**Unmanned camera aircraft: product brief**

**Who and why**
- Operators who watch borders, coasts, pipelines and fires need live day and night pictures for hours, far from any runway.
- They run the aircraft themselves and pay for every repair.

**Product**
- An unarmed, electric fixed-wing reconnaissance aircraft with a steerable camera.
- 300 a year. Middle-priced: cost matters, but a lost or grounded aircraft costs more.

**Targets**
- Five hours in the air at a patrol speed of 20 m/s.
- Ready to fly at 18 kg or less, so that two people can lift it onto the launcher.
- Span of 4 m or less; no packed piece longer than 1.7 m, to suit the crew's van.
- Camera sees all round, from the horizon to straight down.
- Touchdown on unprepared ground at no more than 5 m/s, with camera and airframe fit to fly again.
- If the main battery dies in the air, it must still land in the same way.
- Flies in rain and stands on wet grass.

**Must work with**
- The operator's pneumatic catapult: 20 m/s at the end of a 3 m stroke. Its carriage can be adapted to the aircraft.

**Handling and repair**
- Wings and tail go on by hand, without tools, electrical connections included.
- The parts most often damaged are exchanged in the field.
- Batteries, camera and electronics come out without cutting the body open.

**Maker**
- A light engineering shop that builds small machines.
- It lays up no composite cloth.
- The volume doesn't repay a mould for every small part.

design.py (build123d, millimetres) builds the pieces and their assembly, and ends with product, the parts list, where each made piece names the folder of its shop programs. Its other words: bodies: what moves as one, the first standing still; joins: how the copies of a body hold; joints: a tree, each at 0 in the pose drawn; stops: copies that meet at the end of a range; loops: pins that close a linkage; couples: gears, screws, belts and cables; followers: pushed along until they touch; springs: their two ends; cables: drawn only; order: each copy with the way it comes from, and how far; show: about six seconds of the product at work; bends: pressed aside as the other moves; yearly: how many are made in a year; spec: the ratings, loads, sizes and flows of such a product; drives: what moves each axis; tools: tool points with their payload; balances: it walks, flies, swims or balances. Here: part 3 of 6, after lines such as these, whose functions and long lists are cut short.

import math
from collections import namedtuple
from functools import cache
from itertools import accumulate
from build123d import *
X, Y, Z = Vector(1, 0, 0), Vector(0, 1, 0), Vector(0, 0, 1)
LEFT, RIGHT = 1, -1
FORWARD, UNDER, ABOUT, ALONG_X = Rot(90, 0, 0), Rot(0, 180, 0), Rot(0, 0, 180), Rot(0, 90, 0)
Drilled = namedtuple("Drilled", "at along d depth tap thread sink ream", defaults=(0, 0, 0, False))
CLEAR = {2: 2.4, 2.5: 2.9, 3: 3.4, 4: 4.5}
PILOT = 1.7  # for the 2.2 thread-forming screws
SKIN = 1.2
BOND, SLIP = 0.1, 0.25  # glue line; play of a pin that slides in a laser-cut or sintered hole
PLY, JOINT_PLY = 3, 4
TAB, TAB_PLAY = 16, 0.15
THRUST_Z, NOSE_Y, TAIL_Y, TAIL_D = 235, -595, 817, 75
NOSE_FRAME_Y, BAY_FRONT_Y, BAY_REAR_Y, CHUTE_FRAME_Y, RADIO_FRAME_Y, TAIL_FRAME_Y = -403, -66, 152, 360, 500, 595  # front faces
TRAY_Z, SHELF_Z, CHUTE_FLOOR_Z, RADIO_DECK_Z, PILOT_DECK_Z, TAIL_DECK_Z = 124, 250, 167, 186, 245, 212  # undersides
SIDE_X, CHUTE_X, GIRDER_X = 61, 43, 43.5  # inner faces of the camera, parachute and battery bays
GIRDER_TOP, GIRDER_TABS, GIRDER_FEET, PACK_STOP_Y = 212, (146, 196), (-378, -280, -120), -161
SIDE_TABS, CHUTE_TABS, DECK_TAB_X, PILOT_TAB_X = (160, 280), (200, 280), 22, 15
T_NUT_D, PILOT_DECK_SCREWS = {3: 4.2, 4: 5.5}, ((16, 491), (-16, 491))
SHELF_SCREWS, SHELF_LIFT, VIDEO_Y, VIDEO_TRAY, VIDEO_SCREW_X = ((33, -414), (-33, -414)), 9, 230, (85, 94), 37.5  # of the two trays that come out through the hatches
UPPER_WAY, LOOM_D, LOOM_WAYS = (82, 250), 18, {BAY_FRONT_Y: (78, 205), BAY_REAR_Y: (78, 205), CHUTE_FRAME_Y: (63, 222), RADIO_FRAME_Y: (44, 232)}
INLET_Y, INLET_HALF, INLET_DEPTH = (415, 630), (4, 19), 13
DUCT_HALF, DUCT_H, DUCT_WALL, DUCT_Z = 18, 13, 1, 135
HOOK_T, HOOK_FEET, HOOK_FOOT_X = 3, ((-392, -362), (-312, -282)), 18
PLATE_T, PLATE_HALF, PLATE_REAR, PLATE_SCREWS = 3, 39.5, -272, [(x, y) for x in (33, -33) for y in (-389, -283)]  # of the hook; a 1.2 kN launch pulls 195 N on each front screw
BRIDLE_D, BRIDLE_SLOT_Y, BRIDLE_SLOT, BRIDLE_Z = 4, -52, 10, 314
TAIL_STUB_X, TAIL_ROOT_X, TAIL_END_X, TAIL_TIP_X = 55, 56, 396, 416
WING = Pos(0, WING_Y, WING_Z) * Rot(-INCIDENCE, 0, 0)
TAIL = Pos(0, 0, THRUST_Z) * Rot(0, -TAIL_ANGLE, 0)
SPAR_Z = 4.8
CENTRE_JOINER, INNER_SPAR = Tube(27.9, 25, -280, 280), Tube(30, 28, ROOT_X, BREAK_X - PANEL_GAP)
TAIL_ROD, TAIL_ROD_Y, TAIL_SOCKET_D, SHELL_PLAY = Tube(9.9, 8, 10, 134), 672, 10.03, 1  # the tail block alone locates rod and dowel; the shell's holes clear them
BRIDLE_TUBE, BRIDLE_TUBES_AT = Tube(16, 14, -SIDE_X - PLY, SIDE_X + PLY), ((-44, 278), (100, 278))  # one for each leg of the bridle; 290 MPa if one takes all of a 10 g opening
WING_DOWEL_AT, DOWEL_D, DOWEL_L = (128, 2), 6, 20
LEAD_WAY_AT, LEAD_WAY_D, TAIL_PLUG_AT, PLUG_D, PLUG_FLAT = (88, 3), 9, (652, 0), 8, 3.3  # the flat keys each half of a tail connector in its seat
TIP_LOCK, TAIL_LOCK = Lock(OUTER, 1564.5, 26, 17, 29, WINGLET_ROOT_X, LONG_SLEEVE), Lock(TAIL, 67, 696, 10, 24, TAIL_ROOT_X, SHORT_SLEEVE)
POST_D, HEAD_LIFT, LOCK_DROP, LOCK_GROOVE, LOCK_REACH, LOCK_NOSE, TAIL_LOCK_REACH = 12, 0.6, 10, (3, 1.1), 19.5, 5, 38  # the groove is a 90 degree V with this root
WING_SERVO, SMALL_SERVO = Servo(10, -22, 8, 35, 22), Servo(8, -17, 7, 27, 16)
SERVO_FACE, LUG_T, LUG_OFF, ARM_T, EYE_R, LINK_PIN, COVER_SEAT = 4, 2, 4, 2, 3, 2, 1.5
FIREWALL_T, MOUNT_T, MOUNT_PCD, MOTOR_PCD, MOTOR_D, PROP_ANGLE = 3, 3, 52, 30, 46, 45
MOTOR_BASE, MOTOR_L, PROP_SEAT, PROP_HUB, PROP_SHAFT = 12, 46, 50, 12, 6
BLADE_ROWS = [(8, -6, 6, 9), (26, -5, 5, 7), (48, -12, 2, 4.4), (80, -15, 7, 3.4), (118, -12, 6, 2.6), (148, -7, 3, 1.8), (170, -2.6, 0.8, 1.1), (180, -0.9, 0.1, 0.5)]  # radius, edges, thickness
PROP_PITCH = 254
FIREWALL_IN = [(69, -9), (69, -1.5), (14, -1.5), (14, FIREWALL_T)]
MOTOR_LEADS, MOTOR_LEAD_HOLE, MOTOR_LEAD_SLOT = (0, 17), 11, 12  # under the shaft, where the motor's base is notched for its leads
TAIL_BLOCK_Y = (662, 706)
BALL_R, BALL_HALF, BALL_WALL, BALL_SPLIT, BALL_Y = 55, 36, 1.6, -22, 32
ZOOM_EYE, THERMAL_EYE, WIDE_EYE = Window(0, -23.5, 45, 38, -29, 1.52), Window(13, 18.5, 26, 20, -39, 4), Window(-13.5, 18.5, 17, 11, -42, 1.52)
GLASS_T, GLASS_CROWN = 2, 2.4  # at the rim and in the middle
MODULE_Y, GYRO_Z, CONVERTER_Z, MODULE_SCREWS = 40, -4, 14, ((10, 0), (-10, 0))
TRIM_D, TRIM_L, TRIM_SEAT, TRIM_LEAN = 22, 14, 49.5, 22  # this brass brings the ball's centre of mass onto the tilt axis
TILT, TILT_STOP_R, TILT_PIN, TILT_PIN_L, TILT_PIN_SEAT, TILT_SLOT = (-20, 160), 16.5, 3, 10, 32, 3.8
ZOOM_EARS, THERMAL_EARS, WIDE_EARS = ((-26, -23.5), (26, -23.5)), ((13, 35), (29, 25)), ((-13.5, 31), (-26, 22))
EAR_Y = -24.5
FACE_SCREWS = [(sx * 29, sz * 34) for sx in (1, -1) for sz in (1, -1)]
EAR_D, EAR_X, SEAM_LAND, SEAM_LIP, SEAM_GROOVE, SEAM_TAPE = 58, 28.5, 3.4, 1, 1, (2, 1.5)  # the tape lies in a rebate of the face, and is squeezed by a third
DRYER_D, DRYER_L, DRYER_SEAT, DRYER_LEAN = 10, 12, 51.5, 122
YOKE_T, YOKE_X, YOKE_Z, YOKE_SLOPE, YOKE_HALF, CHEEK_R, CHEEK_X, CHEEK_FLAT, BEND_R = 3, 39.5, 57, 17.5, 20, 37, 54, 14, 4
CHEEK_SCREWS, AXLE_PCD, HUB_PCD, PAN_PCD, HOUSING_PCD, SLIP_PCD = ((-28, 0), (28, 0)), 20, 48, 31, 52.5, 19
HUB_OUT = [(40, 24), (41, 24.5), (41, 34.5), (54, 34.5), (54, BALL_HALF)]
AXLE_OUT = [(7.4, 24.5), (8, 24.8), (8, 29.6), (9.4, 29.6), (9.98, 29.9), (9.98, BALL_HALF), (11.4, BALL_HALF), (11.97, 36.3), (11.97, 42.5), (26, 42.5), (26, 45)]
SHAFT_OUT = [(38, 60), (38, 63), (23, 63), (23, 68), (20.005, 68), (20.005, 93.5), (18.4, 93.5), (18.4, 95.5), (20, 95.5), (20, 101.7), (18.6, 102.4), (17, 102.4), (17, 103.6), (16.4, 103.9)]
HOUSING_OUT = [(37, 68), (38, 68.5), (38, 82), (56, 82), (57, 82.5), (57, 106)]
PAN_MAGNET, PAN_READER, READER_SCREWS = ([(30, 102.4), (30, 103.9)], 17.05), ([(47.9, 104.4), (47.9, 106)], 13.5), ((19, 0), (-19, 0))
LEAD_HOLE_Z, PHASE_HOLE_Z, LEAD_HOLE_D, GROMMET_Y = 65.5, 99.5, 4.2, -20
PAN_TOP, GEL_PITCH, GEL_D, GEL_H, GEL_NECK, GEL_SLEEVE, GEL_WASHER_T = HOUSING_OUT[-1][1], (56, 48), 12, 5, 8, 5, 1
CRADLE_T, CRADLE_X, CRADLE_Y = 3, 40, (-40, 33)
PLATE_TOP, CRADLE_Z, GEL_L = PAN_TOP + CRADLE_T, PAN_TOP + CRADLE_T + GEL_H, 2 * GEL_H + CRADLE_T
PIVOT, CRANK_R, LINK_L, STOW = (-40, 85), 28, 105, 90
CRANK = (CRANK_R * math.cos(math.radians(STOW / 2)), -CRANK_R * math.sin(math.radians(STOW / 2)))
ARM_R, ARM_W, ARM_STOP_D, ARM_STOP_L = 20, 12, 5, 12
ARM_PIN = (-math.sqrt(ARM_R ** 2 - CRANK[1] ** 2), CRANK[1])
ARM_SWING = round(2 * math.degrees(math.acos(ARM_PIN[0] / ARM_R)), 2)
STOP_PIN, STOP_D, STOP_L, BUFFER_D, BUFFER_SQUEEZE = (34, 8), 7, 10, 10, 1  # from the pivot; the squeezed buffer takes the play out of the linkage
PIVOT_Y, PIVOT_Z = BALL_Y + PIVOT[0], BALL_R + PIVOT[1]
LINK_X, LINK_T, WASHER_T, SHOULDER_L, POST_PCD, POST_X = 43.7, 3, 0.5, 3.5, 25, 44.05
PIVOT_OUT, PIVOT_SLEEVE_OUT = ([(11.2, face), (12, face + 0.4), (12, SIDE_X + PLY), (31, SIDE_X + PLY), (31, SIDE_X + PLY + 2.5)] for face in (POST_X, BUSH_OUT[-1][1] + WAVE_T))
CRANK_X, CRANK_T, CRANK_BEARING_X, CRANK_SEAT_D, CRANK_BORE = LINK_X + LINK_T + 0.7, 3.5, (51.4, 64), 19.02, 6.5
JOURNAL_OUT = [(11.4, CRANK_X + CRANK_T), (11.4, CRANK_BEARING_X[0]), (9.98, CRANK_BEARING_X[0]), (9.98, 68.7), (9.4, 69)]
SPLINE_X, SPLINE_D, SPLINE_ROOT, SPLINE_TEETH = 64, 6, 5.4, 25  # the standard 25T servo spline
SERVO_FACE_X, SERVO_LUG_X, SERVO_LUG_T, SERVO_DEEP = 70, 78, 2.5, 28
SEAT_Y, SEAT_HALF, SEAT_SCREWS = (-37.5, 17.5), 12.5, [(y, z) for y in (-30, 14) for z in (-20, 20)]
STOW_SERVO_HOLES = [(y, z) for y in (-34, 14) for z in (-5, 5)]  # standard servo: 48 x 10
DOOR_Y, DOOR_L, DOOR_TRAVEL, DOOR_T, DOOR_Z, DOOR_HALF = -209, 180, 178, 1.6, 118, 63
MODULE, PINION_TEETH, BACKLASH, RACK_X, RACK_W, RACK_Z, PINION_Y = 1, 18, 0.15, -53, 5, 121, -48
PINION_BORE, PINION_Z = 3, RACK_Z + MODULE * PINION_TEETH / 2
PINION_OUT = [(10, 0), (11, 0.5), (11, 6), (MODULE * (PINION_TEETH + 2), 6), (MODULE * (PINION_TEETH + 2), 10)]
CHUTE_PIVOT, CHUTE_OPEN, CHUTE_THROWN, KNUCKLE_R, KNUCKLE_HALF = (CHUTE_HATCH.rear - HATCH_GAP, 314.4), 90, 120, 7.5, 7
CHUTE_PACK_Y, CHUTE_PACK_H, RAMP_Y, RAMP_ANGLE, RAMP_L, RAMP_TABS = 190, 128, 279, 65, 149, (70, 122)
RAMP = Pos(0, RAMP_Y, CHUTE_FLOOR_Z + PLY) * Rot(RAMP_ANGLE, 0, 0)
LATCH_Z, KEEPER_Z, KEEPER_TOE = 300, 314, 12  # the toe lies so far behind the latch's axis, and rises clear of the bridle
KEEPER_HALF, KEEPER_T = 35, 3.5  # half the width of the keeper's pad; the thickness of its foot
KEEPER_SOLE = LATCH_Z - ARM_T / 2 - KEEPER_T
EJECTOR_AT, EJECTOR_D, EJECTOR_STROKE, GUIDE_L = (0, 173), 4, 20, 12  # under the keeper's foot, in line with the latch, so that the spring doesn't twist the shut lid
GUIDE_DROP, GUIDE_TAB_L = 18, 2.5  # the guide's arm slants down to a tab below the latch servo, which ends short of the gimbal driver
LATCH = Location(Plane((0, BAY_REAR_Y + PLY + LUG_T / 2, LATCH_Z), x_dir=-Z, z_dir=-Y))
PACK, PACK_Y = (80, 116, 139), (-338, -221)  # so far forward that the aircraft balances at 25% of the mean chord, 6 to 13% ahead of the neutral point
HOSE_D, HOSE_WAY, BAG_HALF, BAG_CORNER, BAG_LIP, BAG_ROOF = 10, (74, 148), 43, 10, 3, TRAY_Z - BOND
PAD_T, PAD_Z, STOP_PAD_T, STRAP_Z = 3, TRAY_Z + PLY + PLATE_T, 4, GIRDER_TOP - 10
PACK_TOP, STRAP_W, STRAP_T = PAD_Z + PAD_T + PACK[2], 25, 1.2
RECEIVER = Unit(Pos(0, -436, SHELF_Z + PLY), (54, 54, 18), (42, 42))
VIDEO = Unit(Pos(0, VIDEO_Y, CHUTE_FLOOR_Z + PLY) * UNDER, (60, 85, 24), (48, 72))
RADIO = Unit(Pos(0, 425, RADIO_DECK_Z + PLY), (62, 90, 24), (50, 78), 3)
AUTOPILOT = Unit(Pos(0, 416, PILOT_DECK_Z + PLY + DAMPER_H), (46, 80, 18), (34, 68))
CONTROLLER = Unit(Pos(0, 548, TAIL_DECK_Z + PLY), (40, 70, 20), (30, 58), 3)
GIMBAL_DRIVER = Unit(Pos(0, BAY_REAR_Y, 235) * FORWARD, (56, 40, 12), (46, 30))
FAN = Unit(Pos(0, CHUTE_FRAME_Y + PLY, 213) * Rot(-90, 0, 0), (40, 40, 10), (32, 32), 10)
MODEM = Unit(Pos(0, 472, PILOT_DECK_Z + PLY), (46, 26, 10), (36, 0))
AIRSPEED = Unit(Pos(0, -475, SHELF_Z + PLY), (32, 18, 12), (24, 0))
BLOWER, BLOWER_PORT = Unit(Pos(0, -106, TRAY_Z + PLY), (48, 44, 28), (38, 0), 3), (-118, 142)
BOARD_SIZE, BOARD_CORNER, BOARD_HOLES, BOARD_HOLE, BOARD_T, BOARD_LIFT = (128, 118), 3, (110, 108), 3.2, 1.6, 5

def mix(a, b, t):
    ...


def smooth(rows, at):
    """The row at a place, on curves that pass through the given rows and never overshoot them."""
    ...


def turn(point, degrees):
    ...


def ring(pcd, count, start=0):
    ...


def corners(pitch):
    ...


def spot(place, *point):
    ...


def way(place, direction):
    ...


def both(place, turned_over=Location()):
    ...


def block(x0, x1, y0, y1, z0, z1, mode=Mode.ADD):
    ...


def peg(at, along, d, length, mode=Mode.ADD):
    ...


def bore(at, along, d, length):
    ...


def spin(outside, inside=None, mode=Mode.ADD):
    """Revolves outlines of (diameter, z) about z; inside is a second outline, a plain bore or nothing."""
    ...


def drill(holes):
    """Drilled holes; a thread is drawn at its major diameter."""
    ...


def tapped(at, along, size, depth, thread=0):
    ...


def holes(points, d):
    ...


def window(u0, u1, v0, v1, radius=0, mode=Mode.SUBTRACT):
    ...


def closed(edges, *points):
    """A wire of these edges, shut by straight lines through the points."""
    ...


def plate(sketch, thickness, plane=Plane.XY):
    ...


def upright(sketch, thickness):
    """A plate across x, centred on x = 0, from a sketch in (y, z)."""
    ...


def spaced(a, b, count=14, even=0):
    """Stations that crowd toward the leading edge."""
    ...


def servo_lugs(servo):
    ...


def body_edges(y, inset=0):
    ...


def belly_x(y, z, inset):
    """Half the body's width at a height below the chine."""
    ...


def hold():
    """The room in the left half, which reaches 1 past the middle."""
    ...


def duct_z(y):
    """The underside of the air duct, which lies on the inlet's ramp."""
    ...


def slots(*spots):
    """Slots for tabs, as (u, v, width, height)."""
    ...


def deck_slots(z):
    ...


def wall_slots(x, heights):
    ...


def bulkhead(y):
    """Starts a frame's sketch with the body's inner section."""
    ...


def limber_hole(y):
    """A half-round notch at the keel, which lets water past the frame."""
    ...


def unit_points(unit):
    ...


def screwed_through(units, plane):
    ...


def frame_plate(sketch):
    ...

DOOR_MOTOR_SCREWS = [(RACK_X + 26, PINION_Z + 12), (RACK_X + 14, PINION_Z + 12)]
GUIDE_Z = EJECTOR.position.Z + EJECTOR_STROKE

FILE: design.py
GUIDE_TAB_Z = GUIDE_Z - GUIDE_DROP


def make_bay_rear_frame():
    """Shuts the cooling air off from the open camera bay."""
    case = SMALL_SERVO
    with BuildSketch() as s:
        bulkhead(BAY_REAR_Y)
        limber_hole(BAY_REAR_Y)
        wall_slots(SIDE_X, SIDE_TABS)
        wall_slots(CHUTE_X, CHUTE_TABS)
        deck_slots(CHUTE_FLOOR_Z)
        holes([(10, 149)], 6)
        holes([HOSE_WAY], HOSE_D + 0.4)
        window(EJECTOR_AT[0] - 2 - BOND, EJECTOR_AT[0] + 2 + BOND, GUIDE_TAB_Z - TAB / 2 - BOND, GUIDE_TAB_Z + TAB / 2 + BOND)
        holes([(s * UPPER_WAY[0], UPPER_WAY[1]) for s in (1, -1)], LOOM_D + 4)
        window(case.front - 0.3, case.back + 0.3, LATCH_Z - SERVO_FACE - case.deep - 0.3, LATCH_Z + 2)
        window(-case.arm - 5, case.back + 0.3, LATCH_Z - SERVO_FACE, LATCH_Z + 2)
        window(-BRIDLE_SLOT / 2, BRIDLE_SLOT / 2, BRIDLE_Z - BRIDLE_D / 2 - 0.5, 320)
        holes([(p.position.X, p.position.Z) for p in LATCH_SCREWS], CLEAR[2])
        screwed_through([GIMBAL_DRIVER], Plane.XZ)
    return frame_plate(s.sketch)


def make_chute_frame():
    with BuildSketch() as s:
        bulkhead(CHUTE_FRAME_Y)
        limber_hole(CHUTE_FRAME_Y)
        wall_slots(CHUTE_X, CHUTE_TABS)
        for z in (CHUTE_FLOOR_Z, RADIO_DECK_Z):
            deck_slots(z)
        slots((PILOT_TAB_X, PILOT_DECK_Z + PLY / 2, TAB + SLIP, PLY + SLIP))
        window(-DUCT_HALF - BOND, DUCT_HALF + BOND, DUCT_Z - BOND, DUCT_Z + DUCT_H + BOND)
        holes([(0, FAN.place.position.Z)], FAN.size[0] - 4)
        holes([(34, 155)], 8)
        screwed_through([FAN], Plane.XZ)
    return frame_plate(s.sketch)


def inlet_notch(y):
    window(-INLET_HALF[1] - 1, INLET_HALF[1] + 1, 100, duct_z(y + PLY) + DUCT_H + 1, 1)


def make_radio_frame():
    with BuildSketch() as s:
        bulkhead(RADIO_FRAME_Y)
        for z in (RADIO_DECK_Z, PILOT_DECK_Z - PLY, TAIL_DECK_Z):
            deck_slots(z)
        inlet_notch(RADIO_FRAME_Y)
        window(-28, 28, 220, 237, 8)
        window(-22, 22, 263, 274, 5)
    return frame_plate(s.sketch)


def make_tail_frame():
    with BuildSketch() as s:
        bulkhead(TAIL_FRAME_Y)
        deck_slots(TAIL_DECK_Z)
        inlet_notch(TAIL_FRAME_Y)
        window(-30, 30, 223, 270, 14)
    return frame_plate(s.sketch)


def deck(front, rear, half_front, half_rear, tabs, tab_x=DECK_TAB_X):
    """Starts a tray's sketch in plan, with tabs through the frames at the ends named in tabs."""
    Polygon((half_front, front), (half_rear, rear), (-half_rear, rear), (-half_front, front), align=None)
    for y in tabs:
        with Locations(*[(x, y + PLY / 2) for x in (tab_x, -tab_x)]):
            Rectangle(TAB, PLY)


def make_battery_tray():
    """The battery bay's floor, bonded to both shells. The hook's feet pass its opening, which also drains the bay."""
    front = NOSE_FRAME_Y + PLY
    edge = [(belly_x(y, TRAY_Z, SKIN + BOND / 2), y) for y in spaced(front, BAY_FRONT_Y, 16, 0.3)]
    with BuildSketch() as s:
        Polygon((0, front), *edge, (0, BAY_FRONT_Y), align=None)
        mirror(about=Plane.YZ)
        deck(front, BAY_FRONT_Y, GIRDER_X, GIRDER_X, [NOSE_FRAME_Y])
        slots(*[(GIRDER_X + PLY / 2, y, PLY, TAB) for y in GIRDER_FEET])
        window(-4, HOOK_FOOT_X + 2, HOOK_FEET[0][0] - 2, HOOK_FEET[1][1] + 3, 2)
        holes(PLATE_SCREWS, T_NUT_D[4])
        holes([(0, BLOWER_PORT[0])], HOSE_D + 8)
        screwed_through([BLOWER], Plane.XY)
    return plate(s.sketch, PLY)


def make_battery_girder():
    """Carries the packs from frame to frame: 740 N at a landing of 14 g. The straps are looped through its two slots."""
    front, floor, low = NOSE_FRAME_Y + PLY, TRAY_Z + PLY, GIRDER_TABS[0] + 12
    with BuildSketch() as s:
        Polygon((front, floor), (BAY_FRONT_Y, floor), (BAY_FRONT_Y, low), (PACK_STOP_Y + 44, low), (PACK_STOP_Y + 12, GIRDER_TOP), (front, GIRDER_TOP), align=None)
        with Locations(*[(NOSE_FRAME_Y + PLY / 2, z) for z in GIRDER_TABS], (BAY_FRONT_Y + PLY / 2, GIRDER_TABS[0])):
            Rectangle(PLY, TAB)
        with Locations(*[(y, floor - PLY / 2) for y in GIRDER_FEET]):
            Rectangle(TAB, PLY)
        with Locations(*[(PACK_STOP_Y + PLY / 2, z) for z in GIRDER_TABS]):
            Rectangle(PLY + TAB_PLAY, TAB + TAB_PLAY, mode=Mode.SUBTRACT)
        holes([(front + 40 + 53 * k, (floor + GIRDER_TOP) / 2 - 2) for k in range(4)], 42)
        holes([BLOWER_PORT], HOSE_D + 2)
        for y in PACK_Y:
            window(y - STRAP_W / 2 - 2, y + STRAP_W / 2 + 2, STRAP_Z - 3, STRAP_Z, 1)
    return upright(s.sketch, PLY)


def make_battery_stop():
    """Takes the packs' 360 N at the launch."""
    with BuildSketch() as s:
        window(-GIRDER_X, GIRDER_X, TRAY_Z + PLY, GIRDER_TOP, mode=Mode.ADD)
        with Locations(*[(side * (GIRDER_X + PLY / 2), z) for side in (LEFT, RIGHT) for z in GIRDER_TABS]):
            Rectangle(PLY, TAB)
        holes([(0, (TRAY_Z + PLY + GIRDER_TOP) / 2 - 8)], 42)
    return frame_plate(s.sketch)


def make_receiver_shelf():
    """Carries receiver and airspeed sensor. With its two screws out it is lifted, drawn aft and taken out through the battery hatch."""
    with BuildSketch() as s:
        deck(NOSE_FRAME_Y - 83, NOSE_FRAME_Y - 0.5, 26, 41, [])
        screwed_through([RECEIVER, AIRSPEED], Plane.XY)
        holes(SHELF_SCREWS, CLEAR[3])
        holes([(0, RECEIVER.place.position.Y)], 30)
    return plate(s.sketch, PLY)


def make_nose_ledge():
    """Under the shelf, and clear of the heads of the receiver's screws."""
    with BuildSketch() as s:
        deck(NOSE_FRAME_Y - 24, NOSE_FRAME_Y, 42, 42, [NOSE_FRAME_Y])
        holes(SHELF_SCREWS, T_NUT_D[3])
        holes([(p.X, p.Y) for p in unit_points(RECEIVER) if p.Y > NOSE_FRAME_Y - 24], 7)
    return plate(s.sketch, PLY)


VIDEO_SCREWS = [(side * VIDEO_SCREW_X, VIDEO_Y) for side in (LEFT, RIGHT)]

def make_chute_floor():
    with BuildSketch() as s:
        deck(BAY_REAR_Y + PLY, CHUTE_FRAME_Y, CHUTE_X + PLY, CHUTE_X + PLY, [BAY_REAR_Y, CHUTE_FRAME_Y])
        with Locations((0, VIDEO_Y)):
            RectangleRounded(VIDEO.size[0] + 4, VIDEO.size[1] + 4, 3, mode=Mode.SUBTRACT)
        holes(VIDEO_SCREWS, T_NUT_D[3])
    return plate(s.sketch, PLY)


def make_video_tray():
    """The video processor hangs from it through the chute floor, and lifts out with it through the parachute's hatch."""
    with BuildSketch() as s:
        with Locations((0, VIDEO_Y)):
            RectangleRounded(*VIDEO_TRAY, 4)
        screwed_through([VIDEO], Plane.XY)
        holes(VIDEO_SCREWS, CLEAR[3])
        holes([(0, VIDEO_Y)], 40)
    return plate(s.sketch, PLY)


def make_radio_deck():
    with BuildSketch() as s:
        deck(CHUTE_FRAME_Y + PLY, RADIO_FRAME_Y, 38, 36, [CHUTE_FRAME_Y, RADIO_FRAME_Y])
        screwed_through([RADIO], Plane.XY)
        window(-16, 16, 385, 480, 12)
    return plate(s.sketch, PLY)


def make_pilot_deck():
    """Tabbed in front and screwed behind: it lifts out through its hatch and frees the radio."""
    with BuildSketch() as s:
        deck(CHUTE_FRAME_Y + PLY, RADIO_FRAME_Y - PLY - 0.5, 24, 24, [CHUTE_FRAME_Y], PILOT_TAB_X)
        screwed_through([AUTOPILOT, MODEM], Plane.XY)
        holes(PILOT_DECK_SCREWS, CLEAR[3])
        window(-8, 8, 380, 450, 7)
    return plate(s.sketch, PLY)


def make_deck_ledge():
    with BuildSketch() as s:
        deck(RADIO_FRAME_Y - 17, RADIO_FRAME_Y, 26, 32, [RADIO_FRAME_Y])
        holes(PILOT_DECK_SCREWS, T_NUT_D[3])
    return plate(s.sketch, PLY)


def make_tail_deck():
    with BuildSketch() as s:
        deck(RADIO_FRAME_Y + PLY, TAIL_FRAME_Y, 34, 31, [RADIO_FRAME_Y, TAIL_FRAME_Y])
        screwed_through([CONTROLLER], Plane.XY)
        window(-9, 9, 520, 580, 8)
    return plate(s.sketch, PLY)


def wall(front, rear, bottom, top, tabs):
    """Starts a lengthwise wall's sketch in (y, z), between the frames at front and rear."""
    window(front + PLY, rear, bottom, top, mode=Mode.ADD)
    with Locations(*[(y + PLY / 2, z) for y in (front, rear) for z in tabs]):
        Rectangle(PLY, TAB)


def from_pivot(point, degrees=0):
    y, z = turn(point, degrees)
    return PIVOT_Y + y, PIVOT_Z + z


STOP_SWEEP = math.degrees(2 * math.asin((BUFFER_D + STOP_D - 2 * BUFFER_SQUEEZE) / 4 / math.hypot(*STOP_PIN)))
BUFFERS, END_SWITCHES = [from_pivot(STOP_PIN, a) for a in (-STOP_SWEEP, STOW + STOP_SWEEP)], [from_pivot(STOP_PIN, a) for a in (0, STOW)]
POST_SCREWS = [from_pivot(p) for p in ring(POST_PCD, 2)]
STOW_SERVO_Y, STOW_SERVO_Z = PIVOT_Y + CRANK[0] - ARM_PIN[0], PIVOT_Z + LINK_L
ARM_STOPS = [turn((ARM_R - 3, end * (ARM_W + ARM_STOP_D) / 2), end * ARM_SWING / 2) for end in (-1, 1)]  # from the servo's axis


def make_side_plate(side):
    """Carries the wing joiner and the bridle's tubes above, and the camera's pivot below."""
    joiner = spot(WING, 0, 0, SPAR_Z)
    with BuildSketch() as s:
        wall(BAY_FRONT_Y, BAY_REAR_Y, TRAY_Z, 308.5, SIDE_TABS)
        holes([(joiner.Y, joiner.Z)], CENTRE_JOINER.d + BOND)
        holes([from_pivot((0, 0))], 12.4)
        holes(POST_SCREWS, CLEAR[3])
        window(48, 136, 142, 215, 18)
        window(48, 136, 228, 262, 14)
        holes(BRIDLE_TUBES_AT, BRIDLE_TUBE.d + BOND)
        if side == LEFT:
            with Locations((STOW_SERVO_Y + sum(SEAT_Y) / 2, STOW_SERVO_Z)):
                Rectangle(SEAT_Y[1] - SEAT_Y[0] + 2 * SLIP, 2 * (SEAT_HALF + SLIP), mode=Mode.SUBTRACT)
            holes([(STOW_SERVO_Y + y, STOW_SERVO_Z + z) for y, z in SEAT_SCREWS], T_NUT_D[3])
            window(-48, 32, 168, 212, 16)
        else:
            window(-48, 34, 196, 262, 16)
            holes(BUFFERS, CLEAR[3])
            holes(END_SWITCHES, 7)
    return upright(s.sketch, PLY)


def make_chute_wall():
    """Flush with the hatch's rim. Behind the ramp it lets the cooling air in to the fan."""
    with BuildSketch() as s:
        wall(BAY_REAR_Y, CHUTE_FRAME_Y, CHUTE_FLOOR_Z + PLY, 306.5, CHUTE_TABS)
        with Locations(*[tuple(spot(RAMP, 0, v, -PLY / 2))[1:] for v in RAMP_TABS]):
            Rectangle(TAB + TAB_PLAY, PLY + TAB_PLAY, rotation=RAMP_ANGLE, mode=Mode.SUBTRACT)
        holes([(y, z) for y in (196, 256) for z in (206, 268)], 48)
        holes([(331, 200)], 40)
    return upright(s.sketch, PLY)


def make_chute_ramp():
    """The bag, drawn aft, rides up it and out."""
    with BuildSketch() as s:
        window(-CHUTE_X, CHUTE_X, 1.5, RAMP_L, mode=Mode.ADD)
        with Locations(*[(side * (CHUTE_X + PLY / 2), v) for side in (LEFT, RIGHT) for v in RAMP_TABS]):
            Rectangle(PLY, TAB)
    return plate(s.sketch, PLY, Plane.XY.offset(-PLY))


TAIL_BLOCK_HOLES = [Drilled(spot(place, side * TAIL_STUB_X, y, 0), way(place, -side * X), d, TAIL_STUB_X - floor, ream=ream) for side, place in zip((LEFT, RIGHT), both(TAIL))
                    for y, d, floor, ream in ((TAIL_ROD_Y, 9.8, TAIL_ROD.start, TAIL_SOCKET_D), (TAIL_LOCK.y, DOWEL_D + BOND, TAIL_LOCK.x - TAIL_LOCK_REACH, False))]


def make_tail_block():
    """A ring in the tail cone with the reamed sockets of both tail rods, the blind seats of the lock dowels and a key for each panel socket; cooling air and motor leads pass through it."""
    y0, y1 = TAIL_BLOCK_Y
    with BuildPart() as envelope:
        add(Solid.make_loft([closed(body_edges(y, SKIN + BOND)) for y in (y0, (y0 + y1) / 2, y1)]))
    with BuildPart() as sockets:
        peg(spot(TAIL, 7, TAIL_ROD_Y, 0), way(TAIL, X), TAIL_ROD.d + 5, 50)
        peg(spot(TAIL, 24, TAIL_LOCK.y, 0), way(TAIL, X), DOWEL_D + 5, 30)
        block(0, 12, TAIL_ROD_Y - 6, TAIL_ROD_Y + 6, THRUST_Z - 1, THRUST_Z + 10)
        block(0, 1, TAIL_ROD_Y - 6, TAIL_ROD_Y + 6, 150, 300)
    with BuildPart() as room:
        add(Solid.make_loft([closed(e, e[-1] @ 1 - X, e[0] @ 0 - X) for e in (body_edges(y, SKIN + 2) for y in (y0 - 1, (y0 + y1) / 2, y1 + 1))]))
        add(sockets.part, mode=Mode.SUBTRACT)
    with BuildPart() as key:
        block(42, 48, TAIL_PLUG_AT[0] + PLUG_FLAT + BOND / 2, y0 + 3, -2.5, 2.5)
    with BuildPart() as part:
        add(envelope.part)
        add(room.part, mode=Mode.SUBTRACT)
        add(TAIL * key.part)
        for hole in TAIL_BLOCK_HOLES[:2]:
            bore(hole.at, hole.along, hole.ream or hole.d, hole.depth)
        mirror(about=Plane.YZ)
    return part.part


# ================================================================ propeller drive
MOUNT_SCREWS, MOTOR_SCREWS = ring(MOUNT_PCD, 4, 45), ring(MOTOR_PCD, 4, 45)
FIREWALL_HOLES = [tapped((*p, FIREWALL_T), -Z, 3, FIREWALL_T + 1.5) for p in MOUNT_SCREWS] + [Drilled((*MOTOR_LEADS, FIREWALL_T), -Z, MOTOR_LEAD_HOLE, FIREWALL_T + 1.5)]
MOUNT_HOLES = [Drilled((*p, 0), Z, CLEAR[4], MOUNT_T, sink=9) for p in MOTOR_SCREWS]


def lead_slot():
    with BuildSketch() as slot:
        with Locations(Vector(MOTOR_LEADS) * 1.5):
            SlotCenterToCenter(MOTOR_LEADS[1], MOTOR_LEAD_SLOT, rotation=90)
    return slot.sketch


def make_motor_mount():
    with BuildSketch() as s:
        Circle(MOTOR_D / 2 - 1)
        for angle in (45, -45):
            SlotCenterToCenter(MOUNT_PCD, 8.5, rotation=angle)
        holes([(0, 0)], FIREWALL_IN[-1][0])
        add(lead_slot(), mode=Mode.SUBTRACT)
        holes(MOUNT_SCREWS, CLEAR[3])
    with BuildPart() as part:
        extrude(s.sketch, MOUNT_T)
        drill(MOUNT_HOLES)
    return part.part


def make_motor_stator():
    with BuildPart() as part:
        spin([(MOTOR_D - 6, 0), (MOTOR_D - 1, 3), (MOTOR_D - 1, MOTOR_BASE), (40, MOTOR_BASE), (40, MOTOR_L - 7)], PROP_SHAFT + 0.05)
        for p in MOTOR_SCREWS:
            bore((*p, 0), Z, 4, 7)
        extrude(lead_slot(), 5, mode=Mode.SUBTRACT)
    return part.part


def make_motor_rotor():
    with BuildPart() as part:
        spin([(MOTOR_D, MOTOR_BASE + 0.5), (MOTOR_D, MOTOR_L - 4), (MOTOR_D - 8, MOTOR_L), (20, MOTOR_L), (20, PROP_SEAT)])
        bore((0, 0, MOTOR_BASE), Z, 40.8, MOTOR_L - MOTOR_BASE - 6.9)
        for p in ring(30, 6):
            bore((*p, MOTOR_L - 7), Z, 7, 8)
        peg((0, 0, 1), Z, PROP_SHAFT, PROP_SEAT + PROP_HUB + 9)
    return part.part


def make_propeller():
    """Pushes when it turns about +y, anticlockwise from behind, which also draws its nut tight."""
    def blade_section(r, a, b, t):
        pitch = min(math.atan(PROP_PITCH / (2 * math.pi * r)), 0.7) * min(r / 40, 1)
        half = (b - a) / 2 / math.cos(pitch)
        faces = [Edge.make_bezier((s * half, 0), (s * half * 0.8, s * t * 2 / 3), (-s * half * 0.8, s * t * 2 / 3), (-s * half, 0)) for s in (1, -1)]
        return Plane((r, (a + b) / 2, PROP_HUB / 2), x_dir=(0, math.cos(pitch), -math.sin(pitch)), z_dir=X) * Wire(faces)

    radii = [mix(BLADE_ROWS[0][0], BLADE_ROWS[-1][0], k / 14) for k in range(15)]
    blade = Solid.make_loft([blade_section(r, *smooth(BLADE_ROWS, r)) for r in radii])
    with BuildPart() as part:
        peg((0, 0, 0), Z, 24, PROP_HUB)
        with PolarLocations(0, 2):
            add(blade)
        bore((0, 0, 0), Z, PROP_SHAFT + 0.05, PROP_HUB)
    return part.part


# ================================================================ camera ball
HUB_SCREWS, AXLE_SCREWS = ring(HUB_PCD, 3, 90), ring(AXLE_PCD, 3)
HUB_HOLES = [Drilled((*p, BALL_HALF), -Z, CLEAR[2], 1.5) for p in ring(HUB_PCD, 3, 90)]
HUB_PIN_HOLE = Drilled((TILT_STOP_R, 0, BALL_HALF), -Z, TILT_PIN + BOND, BALL_HALF - TILT_PIN_SEAT)
AXLE_HOLES = [Drilled((*p, AXLE_OUT[-1][1]), -Z, CLEAR[2.5], 2.5) for p in AXLE_SCREWS]
SHAFT_HOLES = [tapped((*p, SHAFT_OUT[0][1]), Z, 3, 3) for p in ring(PAN_PCD, 4, 45)] + [Drilled((11.5, 0, LEAD_HOLE_Z), -X, LEAD_HOLE_D, 10.5)]
HOUSING_HOLES = [tapped((*p, PAN_TOP), -Z, 2.5, 10, 7) for p in ring(HOUSING_PCD, 4, 45)] + [Drilled((0, -HOUSING_OUT[-1][0] / 2, PHASE_HOLE_Z), Y, LEAD_HOLE_D, 7)]
PIVOT_HOLES = [Drilled((*p, PIVOT_OUT[-1][1]), -Z, CLEAR[3], 2.5) for p in ring(POST_PCD, 2, 90)] + [tapped((0, 0, POST_X), Z, 5, 13, 10)]
EYES = ((ZOOM_EYE, ZOOM_EARS), (THERMAL_EYE, THERMAL_EARS), (WIDE_EYE, WIDE_EARS))
TILT_SIDES = [ALONG_X, ABOUT * ALONG_X]
GYRO, CONVERTER = (Pos(0, MODULE_Y, z) * FORWARD for z in (GYRO_Z, CONVERTER_Z))
MODULE_SEATS = [place * Pos(*p, 0) for place in (GYRO, CONVERTER) for p in MODULE_SCREWS]
TRIM, DRYER = Rot(-TRIM_LEAN, 0, 0) * Pos(0, 0, TRIM_SEAT - TRIM_L), Rot(-DRYER_LEAN, 0, 0) * Pos(0, 0, DRYER_SEAT - DRYER_L)
POCKETS = ((TRIM, TRIM_D, TRIM_L), (DRYER, DRYER_D, DRYER_L))


def drum(inset=0):
    """The ball between its cheeks; with an inset, the room in it."""
    with BuildPart() as part:
        Sphere(BALL_R - inset, rotation=(0, 90, 0))
        Box(2 * (BALL_HALF - inset), 2 * BALL_R + 2, 2 * BALL_R + 2, mode=Mode.INTERSECT)
    return part.part


def ahead_of_seam(gap):
    """All that lies so far ahead of the ball's seam, which runs round the ears by which the back's side walls carry the hubs."""
    with BuildPart() as part:
        block(-BALL_R, BALL_R, -BALL_R - 1, BALL_SPLIT - gap, -BALL_R - 1, BALL_R + 1)
        for side in TILT_SIDES:
            bore(spot(side, 0, 0, EAR_X - 0.2), way(side, Z), EAR_D + 2 * gap, BALL_R)
    return part.part


def seam_band(front, rear, outer, inner):
    """A band along the seam, between two distances ahead of it and two depths under the ball's outside."""
    with BuildPart() as part:
        add(ahead_of_seam(rear))
        add(ahead_of_seam(front), mode=Mode.SUBTRACT)
        add(drum(outer), mode=Mode.INTERSECT)
        add(drum(inner), mode=Mode.SUBTRACT)
    return part.part


def make_ball_gasket():
    """Drawn at its free thickness."""
    return seam_band(SEAM_GROOVE, SEAM_GROOVE - SEAM_TAPE[1], SEAM_LIP + BOND, SEAM_LIP + BOND + SEAM_TAPE[0])


def make_ball_back():
    with BuildPart() as room:
        add(drum(BALL_WALL))
        block(-BALL_R, BALL_R, -BALL_R, BALL_SPLIT + 2, -BALL_R, BALL_R, Mode.SUBTRACT)
        add(drum(SEAM_LAND))
        for side in TILT_SIDES:
            bore(spot(side, 0, 0, EAR_X), way(side, Z), 45, 8)
            for p in HUB_SCREWS:
                bore(spot(side, *p, EAR_X), way(side, Z), 6, 8)
            bore(spot(side, 0, 0, BALL_HALF - SEAM_LAND), way(side, Z), EAR_D + 1, SEAM_LAND)
        for x, z in FACE_SCREWS:
            bore((x, BALL_SPLIT, z), Y, 9, 10)
        for boss in MODULE_SEATS:
            bore(boss.position, Y, 5.5, 16)
        for place, d, length in POCKETS:
            bore(spot(place, 0, 0, length / 2), way(place, Z), d + 3, length)
    with BuildPart() as part:
        add(drum())
        add(room.part, mode=Mode.SUBTRACT)
        for side in TILT_SIDES:
            bore(spot(side, 0, 0, 24), way(side, Z), HUB_OUT[1][0] + 0.2, 13)
            bore(spot(side, 0, 0, HUB_OUT[3][1]), way(side, Z), HUB_OUT[3][0] + 0.3, 2)
            for p in HUB_SCREWS:
                bore(spot(side, *p, 28), way(side, Z), PILOT, 8)
        add(ahead_of_seam(0), mode=Mode.SUBTRACT)
        for x, z in FACE_SCREWS:
            bore((x, BALL_SPLIT, z), Y, PILOT, 9)
        for boss in MODULE_SEATS:
            bore(boss.position, Y, PILOT, 7)
        for place, d, length in POCKETS:
            bore(place.position, way(place, Z), d + 2 * BOND, length)
    return part.part


def make_ball_face():
    with BuildPart() as room:
        add(drum(BALL_WALL))
        add(seam_band(SEAM_GROOVE + 1.5, -1, 1, SEAM_LAND), mode=Mode.SUBTRACT)
        for eye, ears in EYES:
            bore((eye.x, eye.seat + GLASS_T + 1.5, eye.z), -Y, eye.recess + 3, 30)
            for x, z in ears:
                bore((x, EAR_Y, z), -Y, 6, 30)
        for x, z in FACE_SCREWS:
            bore((x, BALL_SPLIT, z), -Y, 9, 20)
    with BuildPart() as part:
        add(drum())
        add(room.part, mode=Mode.SUBTRACT)
        block(-BALL_R, BALL_R, BALL_SPLIT, BALL_R + 1, -BALL_R - 1, BALL_R + 1, Mode.SUBTRACT)
        for side in TILT_SIDES:
            bore(spot(side, 0, 0, EAR_X - 0.2), way(side, Z), EAR_D + 0.4, 9)
        add(seam_band(SEAM_GROOVE, -1, SEAM_LIP, SEAM_LAND + 0.2), mode=Mode.SUBTRACT)
        for eye, ears in EYES:
            bore((eye.x, eye.seat, eye.z), -Y, eye.recess, 30)
            bore((eye.x, eye.seat + GLASS_T, eye.z), -Y, eye.glass + 0.2, 5)
            bore((eye.x, BALL_SPLIT, eye.z), -Y, eye.glass - 3, 30)
            for x, z in ears:
                bore((x, EAR_Y, z), -Y, PILOT, 6)
        for x, z in FACE_SCREWS:
            bore((x, BALL_SPLIT, z), -Y, CLEAR[2], 20)
            bore((x, BALL_SPLIT - 2.5, z), -Y, 4.8, 20)
    return part.part


def make_window(eye):
    """z = 0 is the seat. A meniscus without power: the inner radius is shorter than the outer by t (n - 1) / n."""
    r, rise = eye.glass / 2, eye.glass / 14
    outer = (r * r + rise * rise) / (2 * rise)
    inner, hollow = outer - GLASS_CROWN * (eye.refraction - 1) / eye.refraction, GLASS_T + rise - GLASS_CROWN
    land = math.sqrt(hollow * (2 * inner - hollow))
    with BuildPart() as part:
        with BuildSketch(Plane.XZ):
            with BuildLine():
                Line((0, GLASS_T + rise), (0, hollow))
                RadiusArc((0, hollow), (land, 0), inner)
                Polyline((land, 0), (r, 0), (r, GLASS_T))
                RadiusArc((0, GLASS_T + rise), (r, GLASS_T), outer)
            make_face()
        revolve(axis=Axis.Z)
    return part.part


def make_module():
    """A small bought board with its parts, on z = 0."""
    with BuildPart() as part:
        with BuildSketch():
            RectangleRounded(26, 14, 2)
            holes(MODULE_SCREWS, CLEAR[2])
        extrude(amount=BOARD_T)
        block(-6.5, 6.5, -5.5, 5.5, BOARD_T, 4)
    return part.part


def make_camera(eye, ears, width, rear):
    """A block camera with its lens behind the window and two ears on the ball's face."""
    with BuildPart() as part:
        block(eye.x - width / 2, eye.x + width / 2, EAR_Y, rear, eye.z - width / 2, eye.z + width / 2)
        fillet(part.edges().filter_by(Axis.Y), width / 5)
        peg((eye.x, EAR_Y, eye.z), -Y, eye.glass - 3.4, EAR_Y - eye.seat - GLASS_T - 0.5)
        with BuildSketch(Plane.XZ.offset(-EAR_Y)):
            for ear in ears:
                SlotCenterPoint((Vector(ear) + Vector(eye.x, eye.z)) / 2, ear, 5)
            holes(ears, CLEAR[2])
        extrude(amount=-1.5)
    return part.part


def bent_section(points, t):
    """A bent strip in (x, z), symmetric about x = 0, from the corners of its inner face on the +x side."""
    inner = [(-x, z) for x, z in points[::-1]] + points
    with BuildSketch() as section:
        with BuildLine():
            FilletPolyline(*inner, radius=BEND_R)
            offset(amount=t, side=Side.LEFT, closed=True)
        make_face()
    return section.sketch


def tilt_slot():
    """In (y, z). The hub's stop pin, which hangs straight down with the ball level, meets its ends."""
    spare = math.degrees((TILT_SLOT - TILT_PIN) / 2 / TILT_STOP_R)
    with BuildSketch() as slot:
        SlotArc(Edge.make_circle(TILT_STOP_R, start_angle=TILT[0] + spare - 90, end_angle=TILT[1] - spare - 90), TILT_SLOT)
    return slot.sketch


def yoke_arm():
    """In (y, z), up to the first bend."""
    top = YOKE_Z - YOKE_SLOPE - BEND_R * math.tan(math.pi / 8)
    with BuildSketch() as arm:
        Circle(CHEEK_R - 3.5)
        window(-YOKE_HALF, YOKE_HALF, 0, top, mode=Mode.ADD)
    return arm.sketch


YOKE_HOLES = [Drilled((-YOKE_X - YOKE_T, 0, 0), X, 11.8, 2 * (YOKE_X + YOKE_T), ream=12)]
YOKE_HOLES += [tapped(spot(side, *p, YOKE_X + YOKE_T), way(side, -Z), 2.5, YOKE_T) for side in TILT_SIDES for p in AXLE_SCREWS + [(z, y) for y, z in CHEEK_SCREWS]]


def make_yoke():
    top = yoke_arm().bounding_box().max.Y
    with BuildPart() as part:
        extrude(Plane.XZ * bent_section([(YOKE_X - YOKE_SLOPE, YOKE_Z), (YOKE_X, YOKE_Z - YOKE_SLOPE), (YOKE_X, top - 1)], YOKE_T), YOKE_HALF, both=True)
        with Locations(*[(s * (YOKE_X + YOKE_T / 2), 0, 0) for s in (1, -1)]):
            add(upright(yoke_arm() - tilt_slot(), YOKE_T))
        for p in ring(PAN_PCD, 4, 45):
            bore((*p, YOKE_Z), Z, CLEAR[3], YOKE_T)
        bore((-YOKE_X - YOKE_T, 0, 0), X, YOKE_HOLES[0].ream, YOKE_HOLES[0].depth)
        drill(YOKE_HOLES[1:])
    return part.part


CHEEK_SEAT = YOKE_X + YOKE_T + 2


def make_cheek():
    """A conical cover on the yoke's arm, about z."""
    face = YOKE_X + YOKE_T
    with BuildPart() as part:
        spin([(2 * CHEEK_R, YOKE_X + 0.5), (2 * CHEEK_R, face + 0.5), (2 * CHEEK_R - 20, face + 7), (2 * CHEEK_FLAT, CHEEK_X)])
        spin([(2 * CHEEK_R - 6.4, YOKE_X), (2 * CHEEK_R - 6.4, face), (2 * CHEEK_R - 24, face), (2 * CHEEK_R - 24, face + 5.4), (2 * CHEEK_FLAT, CHEEK_X - 1.6)], mode=Mode.SUBTRACT)
        block(-CHEEK_R - 1, 0, -YOKE_HALF - 0.3, YOKE_HALF + 0.3, YOKE_X, face, Mode.SUBTRACT)
        block(-CHEEK_R - 1, 0, -3, 3, face - 1, face + 1.6, Mode.SUBTRACT)  # cable way
        for y, z in CHEEK_SCREWS:
            bore((z, y, face), Z, CLEAR[2.5], 10)
            bore((z, y, CHEEK_SEAT), Z, 5.2, 10)
    return part.part


def cradle_arm():
    """In (y, z), up to the bend."""
    crank, top = Vector(PIVOT) + Vector(CRANK), CRADLE_Z - BEND_R
    with BuildSketch() as arm:
        Polygon((CRADLE_Y[0], top), (CRADLE_Y[0], PIVOT[1]), Vector(PIVOT) + Vector(turn((12, 0), 215)), crank + Vector(turn((7, 0), 215)),
                crank + Vector(turn((7, 0), 305)), (CRADLE_Y[1], top - 6), (CRADLE_Y[1], top), align=None)
        with Locations(PIVOT):
            Circle(12)
        with Locations(crank):
            Circle(7)
    return arm.sketch


GEL_SEATS = [Drilled((*p, CRADLE_Z + CRADLE_T), -Z, GEL_NECK, CRADLE_T) for p in corners(GEL_PITCH)]
CRADLE_HOLES = [Drilled((-CRADLE_X - CRADLE_T, *PIVOT), X, 7.8, 2 * (CRADLE_X + CRADLE_T), ream=8),
                tapped((CRADLE_X + CRADLE_T, PIVOT[0] + CRANK[0], PIVOT[1] + CRANK[1]), -X, 3, CRADLE_T),
                Drilled((-CRADLE_X - CRADLE_T, PIVOT[0] + STOP_PIN[0], PIVOT[1] + STOP_PIN[1]), X, 4.2, CRADLE_T)]
GIMBAL_PLATE_HOLES = [tapped((*p, CRADLE_T), -Z, size, CRADLE_T) for size, points in ((2, ring(SLIP_PCD, 3, 90)), (3, corners(GEL_PITCH))) for p in points]


def cradle_opening():
    """In its web: a way for the slip ring and the leads."""
    with BuildSketch() as s:
        window(-15, 15, -31, 18, 10, Mode.ADD)
    return s.sketch


def make_gimbal_plate():
    """Shuts the pan housing, and carries encoder and slip ring."""
    with BuildSketch() as s:
        Circle(HOUSING_OUT[-1][0] / 2 + 1)
        for p in corners(GEL_PITCH):
            SlotCenterPoint(Vector(p) / 2, p, GEL_D)
        holes([(0, 0)], 13)
        holes([(0, GROMMET_Y)], 6)
        holes(ring(HOUSING_PCD, 4, 45), CLEAR[2.5])
        holes(READER_SCREWS, CLEAR[2])
    with BuildPart() as part:
        extrude(s.sketch, CRADLE_T)
        drill(GIMBAL_PLATE_HOLES)
    return part.part


def make_cradle():
    with BuildPart() as part:
        section = bent_section([(CRADLE_X, CRADLE_Z), (CRADLE_X, CRADLE_Z - BEND_R - 1)], CRADLE_T)
        extrude(Plane.XZ.offset(-CRADLE_Y[0]) * section, CRADLE_Y[1] - CRADLE_Y[0], dir=Y)
        with Locations(*[(s * (CRADLE_X + CRADLE_T / 2), 0, 0) for s in (1, -1)]):
            add(upright(cradle_arm(), CRADLE_T))
        extrude(Pos(0, 0, CRADLE_Z) * cradle_opening(), CRADLE_T, mode=Mode.SUBTRACT)
        bore(CRADLE_HOLES[0].at, X, CRADLE_HOLES[0].ream, CRADLE_HOLES[0].depth)
        drill(CRADLE_HOLES[1:] + GEL_SEATS)
    return part.part


LINK_HOLES = [Drilled((LINK_T / 2, 0, z), -X, 3.8, LINK_T, ream=4.1) for z in (0, LINK_L)]


def make_link():
    with BuildSketch() as s:
        with Locations((0, LINK_L / 2)):
            SlotCenterToCenter(LINK_L, 11, rotation=90)
        holes([(0, 0), (0, LINK_L)], LINK_HOLES[0].ream)
    return upright(s.sketch, LINK_T)


def make_stow_servo():
    """Low-profile 40 x 20 case; its output axis is x."""
    with BuildPart() as part:
        block(SERVO_FACE_X, SERVO_FACE_X + SERVO_DEEP, -30, 10, -10, 10)
        fillet(part.edges().filter_by(Axis.X), 1.5)
        block(SERVO_LUG_X, SERVO_LUG_X + SERVO_LUG_T, *SEAT_Y, -10, 10)
        for y, z in STOW_SERVO_HOLES:
            bore((SERVO_LUG_X, y, z), X, 4, SERVO_LUG_T)
        bore((SERVO_FACE_X, 0, 0), X, SPLINE_D + 0.06, 8)
    return part.part


SEAT_BORE = Drilled((CRANK_BEARING_X[0], 0, 0), X, 18.5, JOURNAL_OUT[-1][1] - CRANK_BEARING_X[0], ream=CRANK_SEAT_D)


def make_servo_seat():
    """Carries the crank's bearings, its two stops and the servo."""
    with BuildPart() as part:
        with BuildSketch(Plane.YZ.offset(SIDE_X - PLY)):
            window(-35, 19, -25, 25, 5, Mode.ADD)
            holes(SEAT_SCREWS, CLEAR[3])
        extrude(amount=PLY)
        block(SIDE_X - PLY, SERVO_LUG_X, *SEAT_Y, -SEAT_HALF, SEAT_HALF)
        peg(SEAT_BORE.at, X, 2 * SEAT_HALF - 0.4, SIDE_X - PLY - CRANK_BEARING_X[0])
        for y, z in ARM_STOPS:
            peg((SIDE_X, y, z), -X, ARM_STOP_D + 5, 9)
            bore((SIDE_X, y, z), -X, ARM_STOP_D + BOND, 9)
        block(JOURNAL_OUT[-1][1], SERVO_LUG_X, -30.3, 10.3, -10.3, 10.3, Mode.SUBTRACT)
        block(SIDE_X - PLY, SERVO_LUG_X, -30.3, -14, -10.3, 10.3, Mode.SUBTRACT)
        bore(SEAT_BORE.at, X, SEAT_BORE.ream, SEAT_BORE.depth)
        for y, z in STOW_SERVO_HOLES:
            bore((SERVO_LUG_X, y, z), -X, 2.3, 9)
    return part.part


SPLINE = [turn((d / 2, 0), 180 * k / SPLINE_TEETH) for k, d in enumerate([SPLINE_D, SPLINE_ROOT] * SPLINE_TEETH)]
CRANK_PIN_HOLE = tapped((ARM_R, 0, CRANK_X - WASHER_T), Z, 3, CRANK_T + WASHER_T)
CRANK_BOSS_D = 7


def make_stow_crank():
    """About z, with its arm along x."""
    with BuildPart() as part:
        spin(JOURNAL_OUT)
        with BuildSketch(Plane.XY.offset(CRANK_X)):
            SlotCenterPoint((ARM_R / 2, 0), (ARM_R, 0), ARM_W)
        extrude(amount=CRANK_T)
        peg(CRANK_PIN_HOLE.at, Z, CRANK_BOSS_D, WASHER_T)
        drill([CRANK_PIN_HOLE])
        bore((0, 0, CRANK_X), Z, CRANK_BORE, SPLINE_X - 2 - CRANK_X)
        with BuildSketch(Plane.XY.offset(CRANK_X)):
            Polygon(*SPLINE, align=None)
        extrude(amount=SERVO_FACE_X - CRANK_X, mode=Mode.SUBTRACT)
    return part.part


def make_stow_shaft():
    with BuildPart() as part:
        with BuildSketch(Plane.XY.offset(SPLINE_X)):
            Polygon(*SPLINE, align=None)
        extrude(amount=SERVO_FACE_X - SPLINE_X)
        peg((0, 0, SERVO_FACE_X - 0.5), Z, SPLINE_D + 0.02, 8.4)
    return part.part


def make_pan_encoder():
    """Screwed up against the gimbal's plate, and centred by the housing."""
    with BuildPart() as part:
        spin(*PAN_READER)
        for p in READER_SCREWS:
            peg((*p, PAN_TOP), -Z, 5, 4)
            bore((*p, PAN_TOP), -Z, 2, 4)
    return part.part


def make_slip_ring():
    top = PLATE_TOP
    with BuildPart() as part:
        spin([(12.5, 90), (12.5, top), (24, top), (24, top + 2.4), (7, top + 2.4), (7, top + 5)])
        bore((0, 0, 90), Z, 5.06, 8)
        for p in ring(SLIP_PCD, 3, 90):
            bore((*p, top), Z, CLEAR[2], 2.4)
    return part.part


# ================================================================ belly door
DOOR_LINE = [(0, 97.6), (21, 99.4), (49, DOOR_Z), (DOOR_HALF, DOOR_Z)]
RACK_AHEAD = 25
TOOTH = math.pi * MODULE
FLANK = math.radians(20)


def make_door():
    """Follows the keel, and carries a rack on its right flange."""
    half = DOOR_LINE + [(DOOR_HALF, DOOR_Z + DOOR_T), (48.4, DOOR_Z + DOOR_T), (20.4, 99.4 + DOOR_T), (0, 97.6 + DOOR_T)]
    top, root, tip = DOOR_Z + DOOR_T, RACK_Z - 1.25 * MODULE, RACK_Z + MODULE
    first = math.ceil((DOOR_Y - RACK_AHEAD - PINION_Y) / TOOTH)
    last = math.floor((DOOR_Y + DOOR_L - PINION_Y) / TOOTH) - 1
    with BuildPart() as part:
        with BuildSketch(Plane.XZ.offset(-DOOR_Y)):
            Polygon(*half, align=None)
            mirror(about=Plane.YZ)
        extrude(amount=-DOOR_L)
        block(RACK_X - RACK_W / 2, RACK_X + RACK_W / 2, DOOR_Y - RACK_AHEAD, DOOR_Y + DOOR_L, DOOR_Z - 1, root)
        with BuildSketch(Plane.YZ.offset(RACK_X)):
            with Locations(*[(PINION_Y + (k + 0.5) * TOOTH, 0) for k in range(first, last + 1)]):
                Polygon(*[(s * (TOOTH / 4 - BACKLASH / 2 - (z - RACK_Z) * math.tan(FLANK)), z) for s, z in ((-1, root), (1, root), (1, tip), (-1, tip))], align=None)
        extrude(amount=RACK_W / 2, both=True)
    return part.part

RAIL_Y, RAIL_HALF = DOOR_Y + (DOOR_L + DOOR_TRAVEL) / 2, (DOOR_L + DOOR_TRAVEL) / 2


def make_door_rail():
    with BuildPart() as part:
        block(DOOR_HALF - 3.3, DOOR_HALF + 2.5, -RAIL_HALF - 3, RAIL_HALF + 3, DOOR_Z - 1.5, TRAY_Z)
        block(DOOR_HALF - 4, DOOR_HALF + 0.3, -RAIL_HALF, RAIL_HALF, DOOR_Z - 0.2, DOOR_Z + DOOR_T + 0.3, Mode.SUBTRACT)
    return part.part


PINION_HOLES = [tapped((5.5, 0, 3), -X, 2, 5.7, 5)]


def make_pinion():
    pitch_r, tip_r = MODULE * PINION_TEETH / 2, PINION_OUT[-1][0] / 2
    base_r, root_r = pitch_r * math.cos(FLANK), pitch_r - 1.25 * MODULE

    def flank_point(r, side):
        press = math.acos(min(base_r / r, 1))
        angle = (TOOTH / 2 - BACKLASH) / (2 * pitch_r) + math.tan(FLANK) - FLANK - math.tan(press) + press
        return r * math.cos(angle), side * r * math.sin(angle)

    with BuildSketch() as tooth:
        with BuildLine():
            for side in (1, -1):
                Spline(*[flank_point(mix(base_r, tip_r, k / 4), side) for k in range(5)])
                Line(flank_point(root_r - 0.3, side), flank_point(base_r, side))
            for r in (root_r - 0.3, tip_r):
                Line(flank_point(r, 1), flank_point(r, -1))
        make_face()
    with BuildPart() as part:
        spin(PINION_OUT[:3])
        with BuildSketch(Plane.XY.offset(PINION_OUT[3][1])):
            Circle(root_r)
            with PolarLocations(0, PINION_TEETH):
                add(tooth.sketch)
        extrude(amount=PINION_OUT[4][1] - PINION_OUT[3][1])
        bore((0, 0, 0), Z, PINION_BORE, 10)
        drill(PINION_HOLES)
    return part.part


def make_gearmotor():
    with BuildPart() as part:
        block(-5, 5, -6, 6, -34, -1)
        bore((0, 0, -1), -Z, 3.05, 5)
    return part.part


def make_gearmotor_shaft():
    with BuildPart() as part:
        peg((0, 0, -5.9), Z, 2.97, 15)
        block(1, 2, -2, 2, 0, 10, Mode.SUBTRACT)
    return part.part


def make_gearmotor_holder():
    """Screwed to the bay's front frame; the gearmotor is bonded in its pocket."""
    face, x0 = BAY_FRONT_Y + PLY, RACK_X + 9
    with BuildPart() as part:
        block(x0, x0 + 22, PINION_Y - 8, PINION_Y + 8, PINION_Z - 7, PINION_Z + 7)
        block(x0, x0 + 22, face, PINION_Y - 7, PINION_Z + 3, PINION_Z + 16)
        block(x0 - 1, x0 + 23, PINION_Y - 6 - BOND, PINION_Y + 6 + BOND, PINION_Z - 5 - BOND, PINION_Z + 5 + BOND, Mode.SUBTRACT)
        for x, z in DOOR_MOTOR_SCREWS:
            bore((x, face, z), Y, 2.3, 8)
    return part.part


# ================================================================ parachute hatch
def make_hatch_hinge():
    """An open hook under the lid's rear edge, round the rim's knuckle. It lets go when the air has blown the lid upright, and the lid leaves with the pilot chute, to which it is tied."""
    y, z = CHUTE_PIVOT
    with BuildPart() as part:
        with BuildSketch(Plane.YZ):
            window(y - 28, y - KNUCKLE_R, z - 2.5, z + 5, mode=Mode.ADD)
            with Locations(CHUTE_PIVOT):
                Circle(KNUCKLE_R + 3)
                Circle(KNUCKLE_R + 0.2, mode=Mode.SUBTRACT)
            window(y + 1, y + 12, z - 12, z + 12)
        extrude(amount=KNUCKLE_HALF)
        add(hold(), mode=Mode.INTERSECT)
        mirror(about=Plane.YZ)
    return part.part


def make_keeper():
    """A hook under the parachute hatch; the latch swings up a ramp onto its foot, and the ejector pushes on the foot's sole."""
    y, toe, foot = LATCH.position.Y, LATCH.position.Y + KEEPER_TOE, LATCH_Z - ARM_T / 2
    with BuildPart() as part:
        with BuildSketch(Plane.YZ):
            Polygon((toe + 2, foot), (toe, foot - 1.5), (toe, KEEPER_SOLE), (y + 23.5, KEEPER_SOLE), (y + 23.5, KEEPER_Z), (y + 20, KEEPER_Z), (y + 20, foot), align=None)
        extrude(amount=6)
        block(0, KEEPER_HALF, y + 14, y + 28, KEEPER_Z, 320)
        with BuildSketch(Plane.XZ.offset(-y)):
            Polygon((2, foot), (6, foot - 2), (6, foot), align=None)
        extrude(amount=-20, mode=Mode.SUBTRACT)
        add(hold(), mode=Mode.INTERSECT)
        mirror(about=Plane.YZ)
    return part.part


LATCH_SCREWS = [LATCH * Pos(u, v, -LUG_T / 2) * UNDER for u, v in servo_lugs(SMALL_SERVO)]
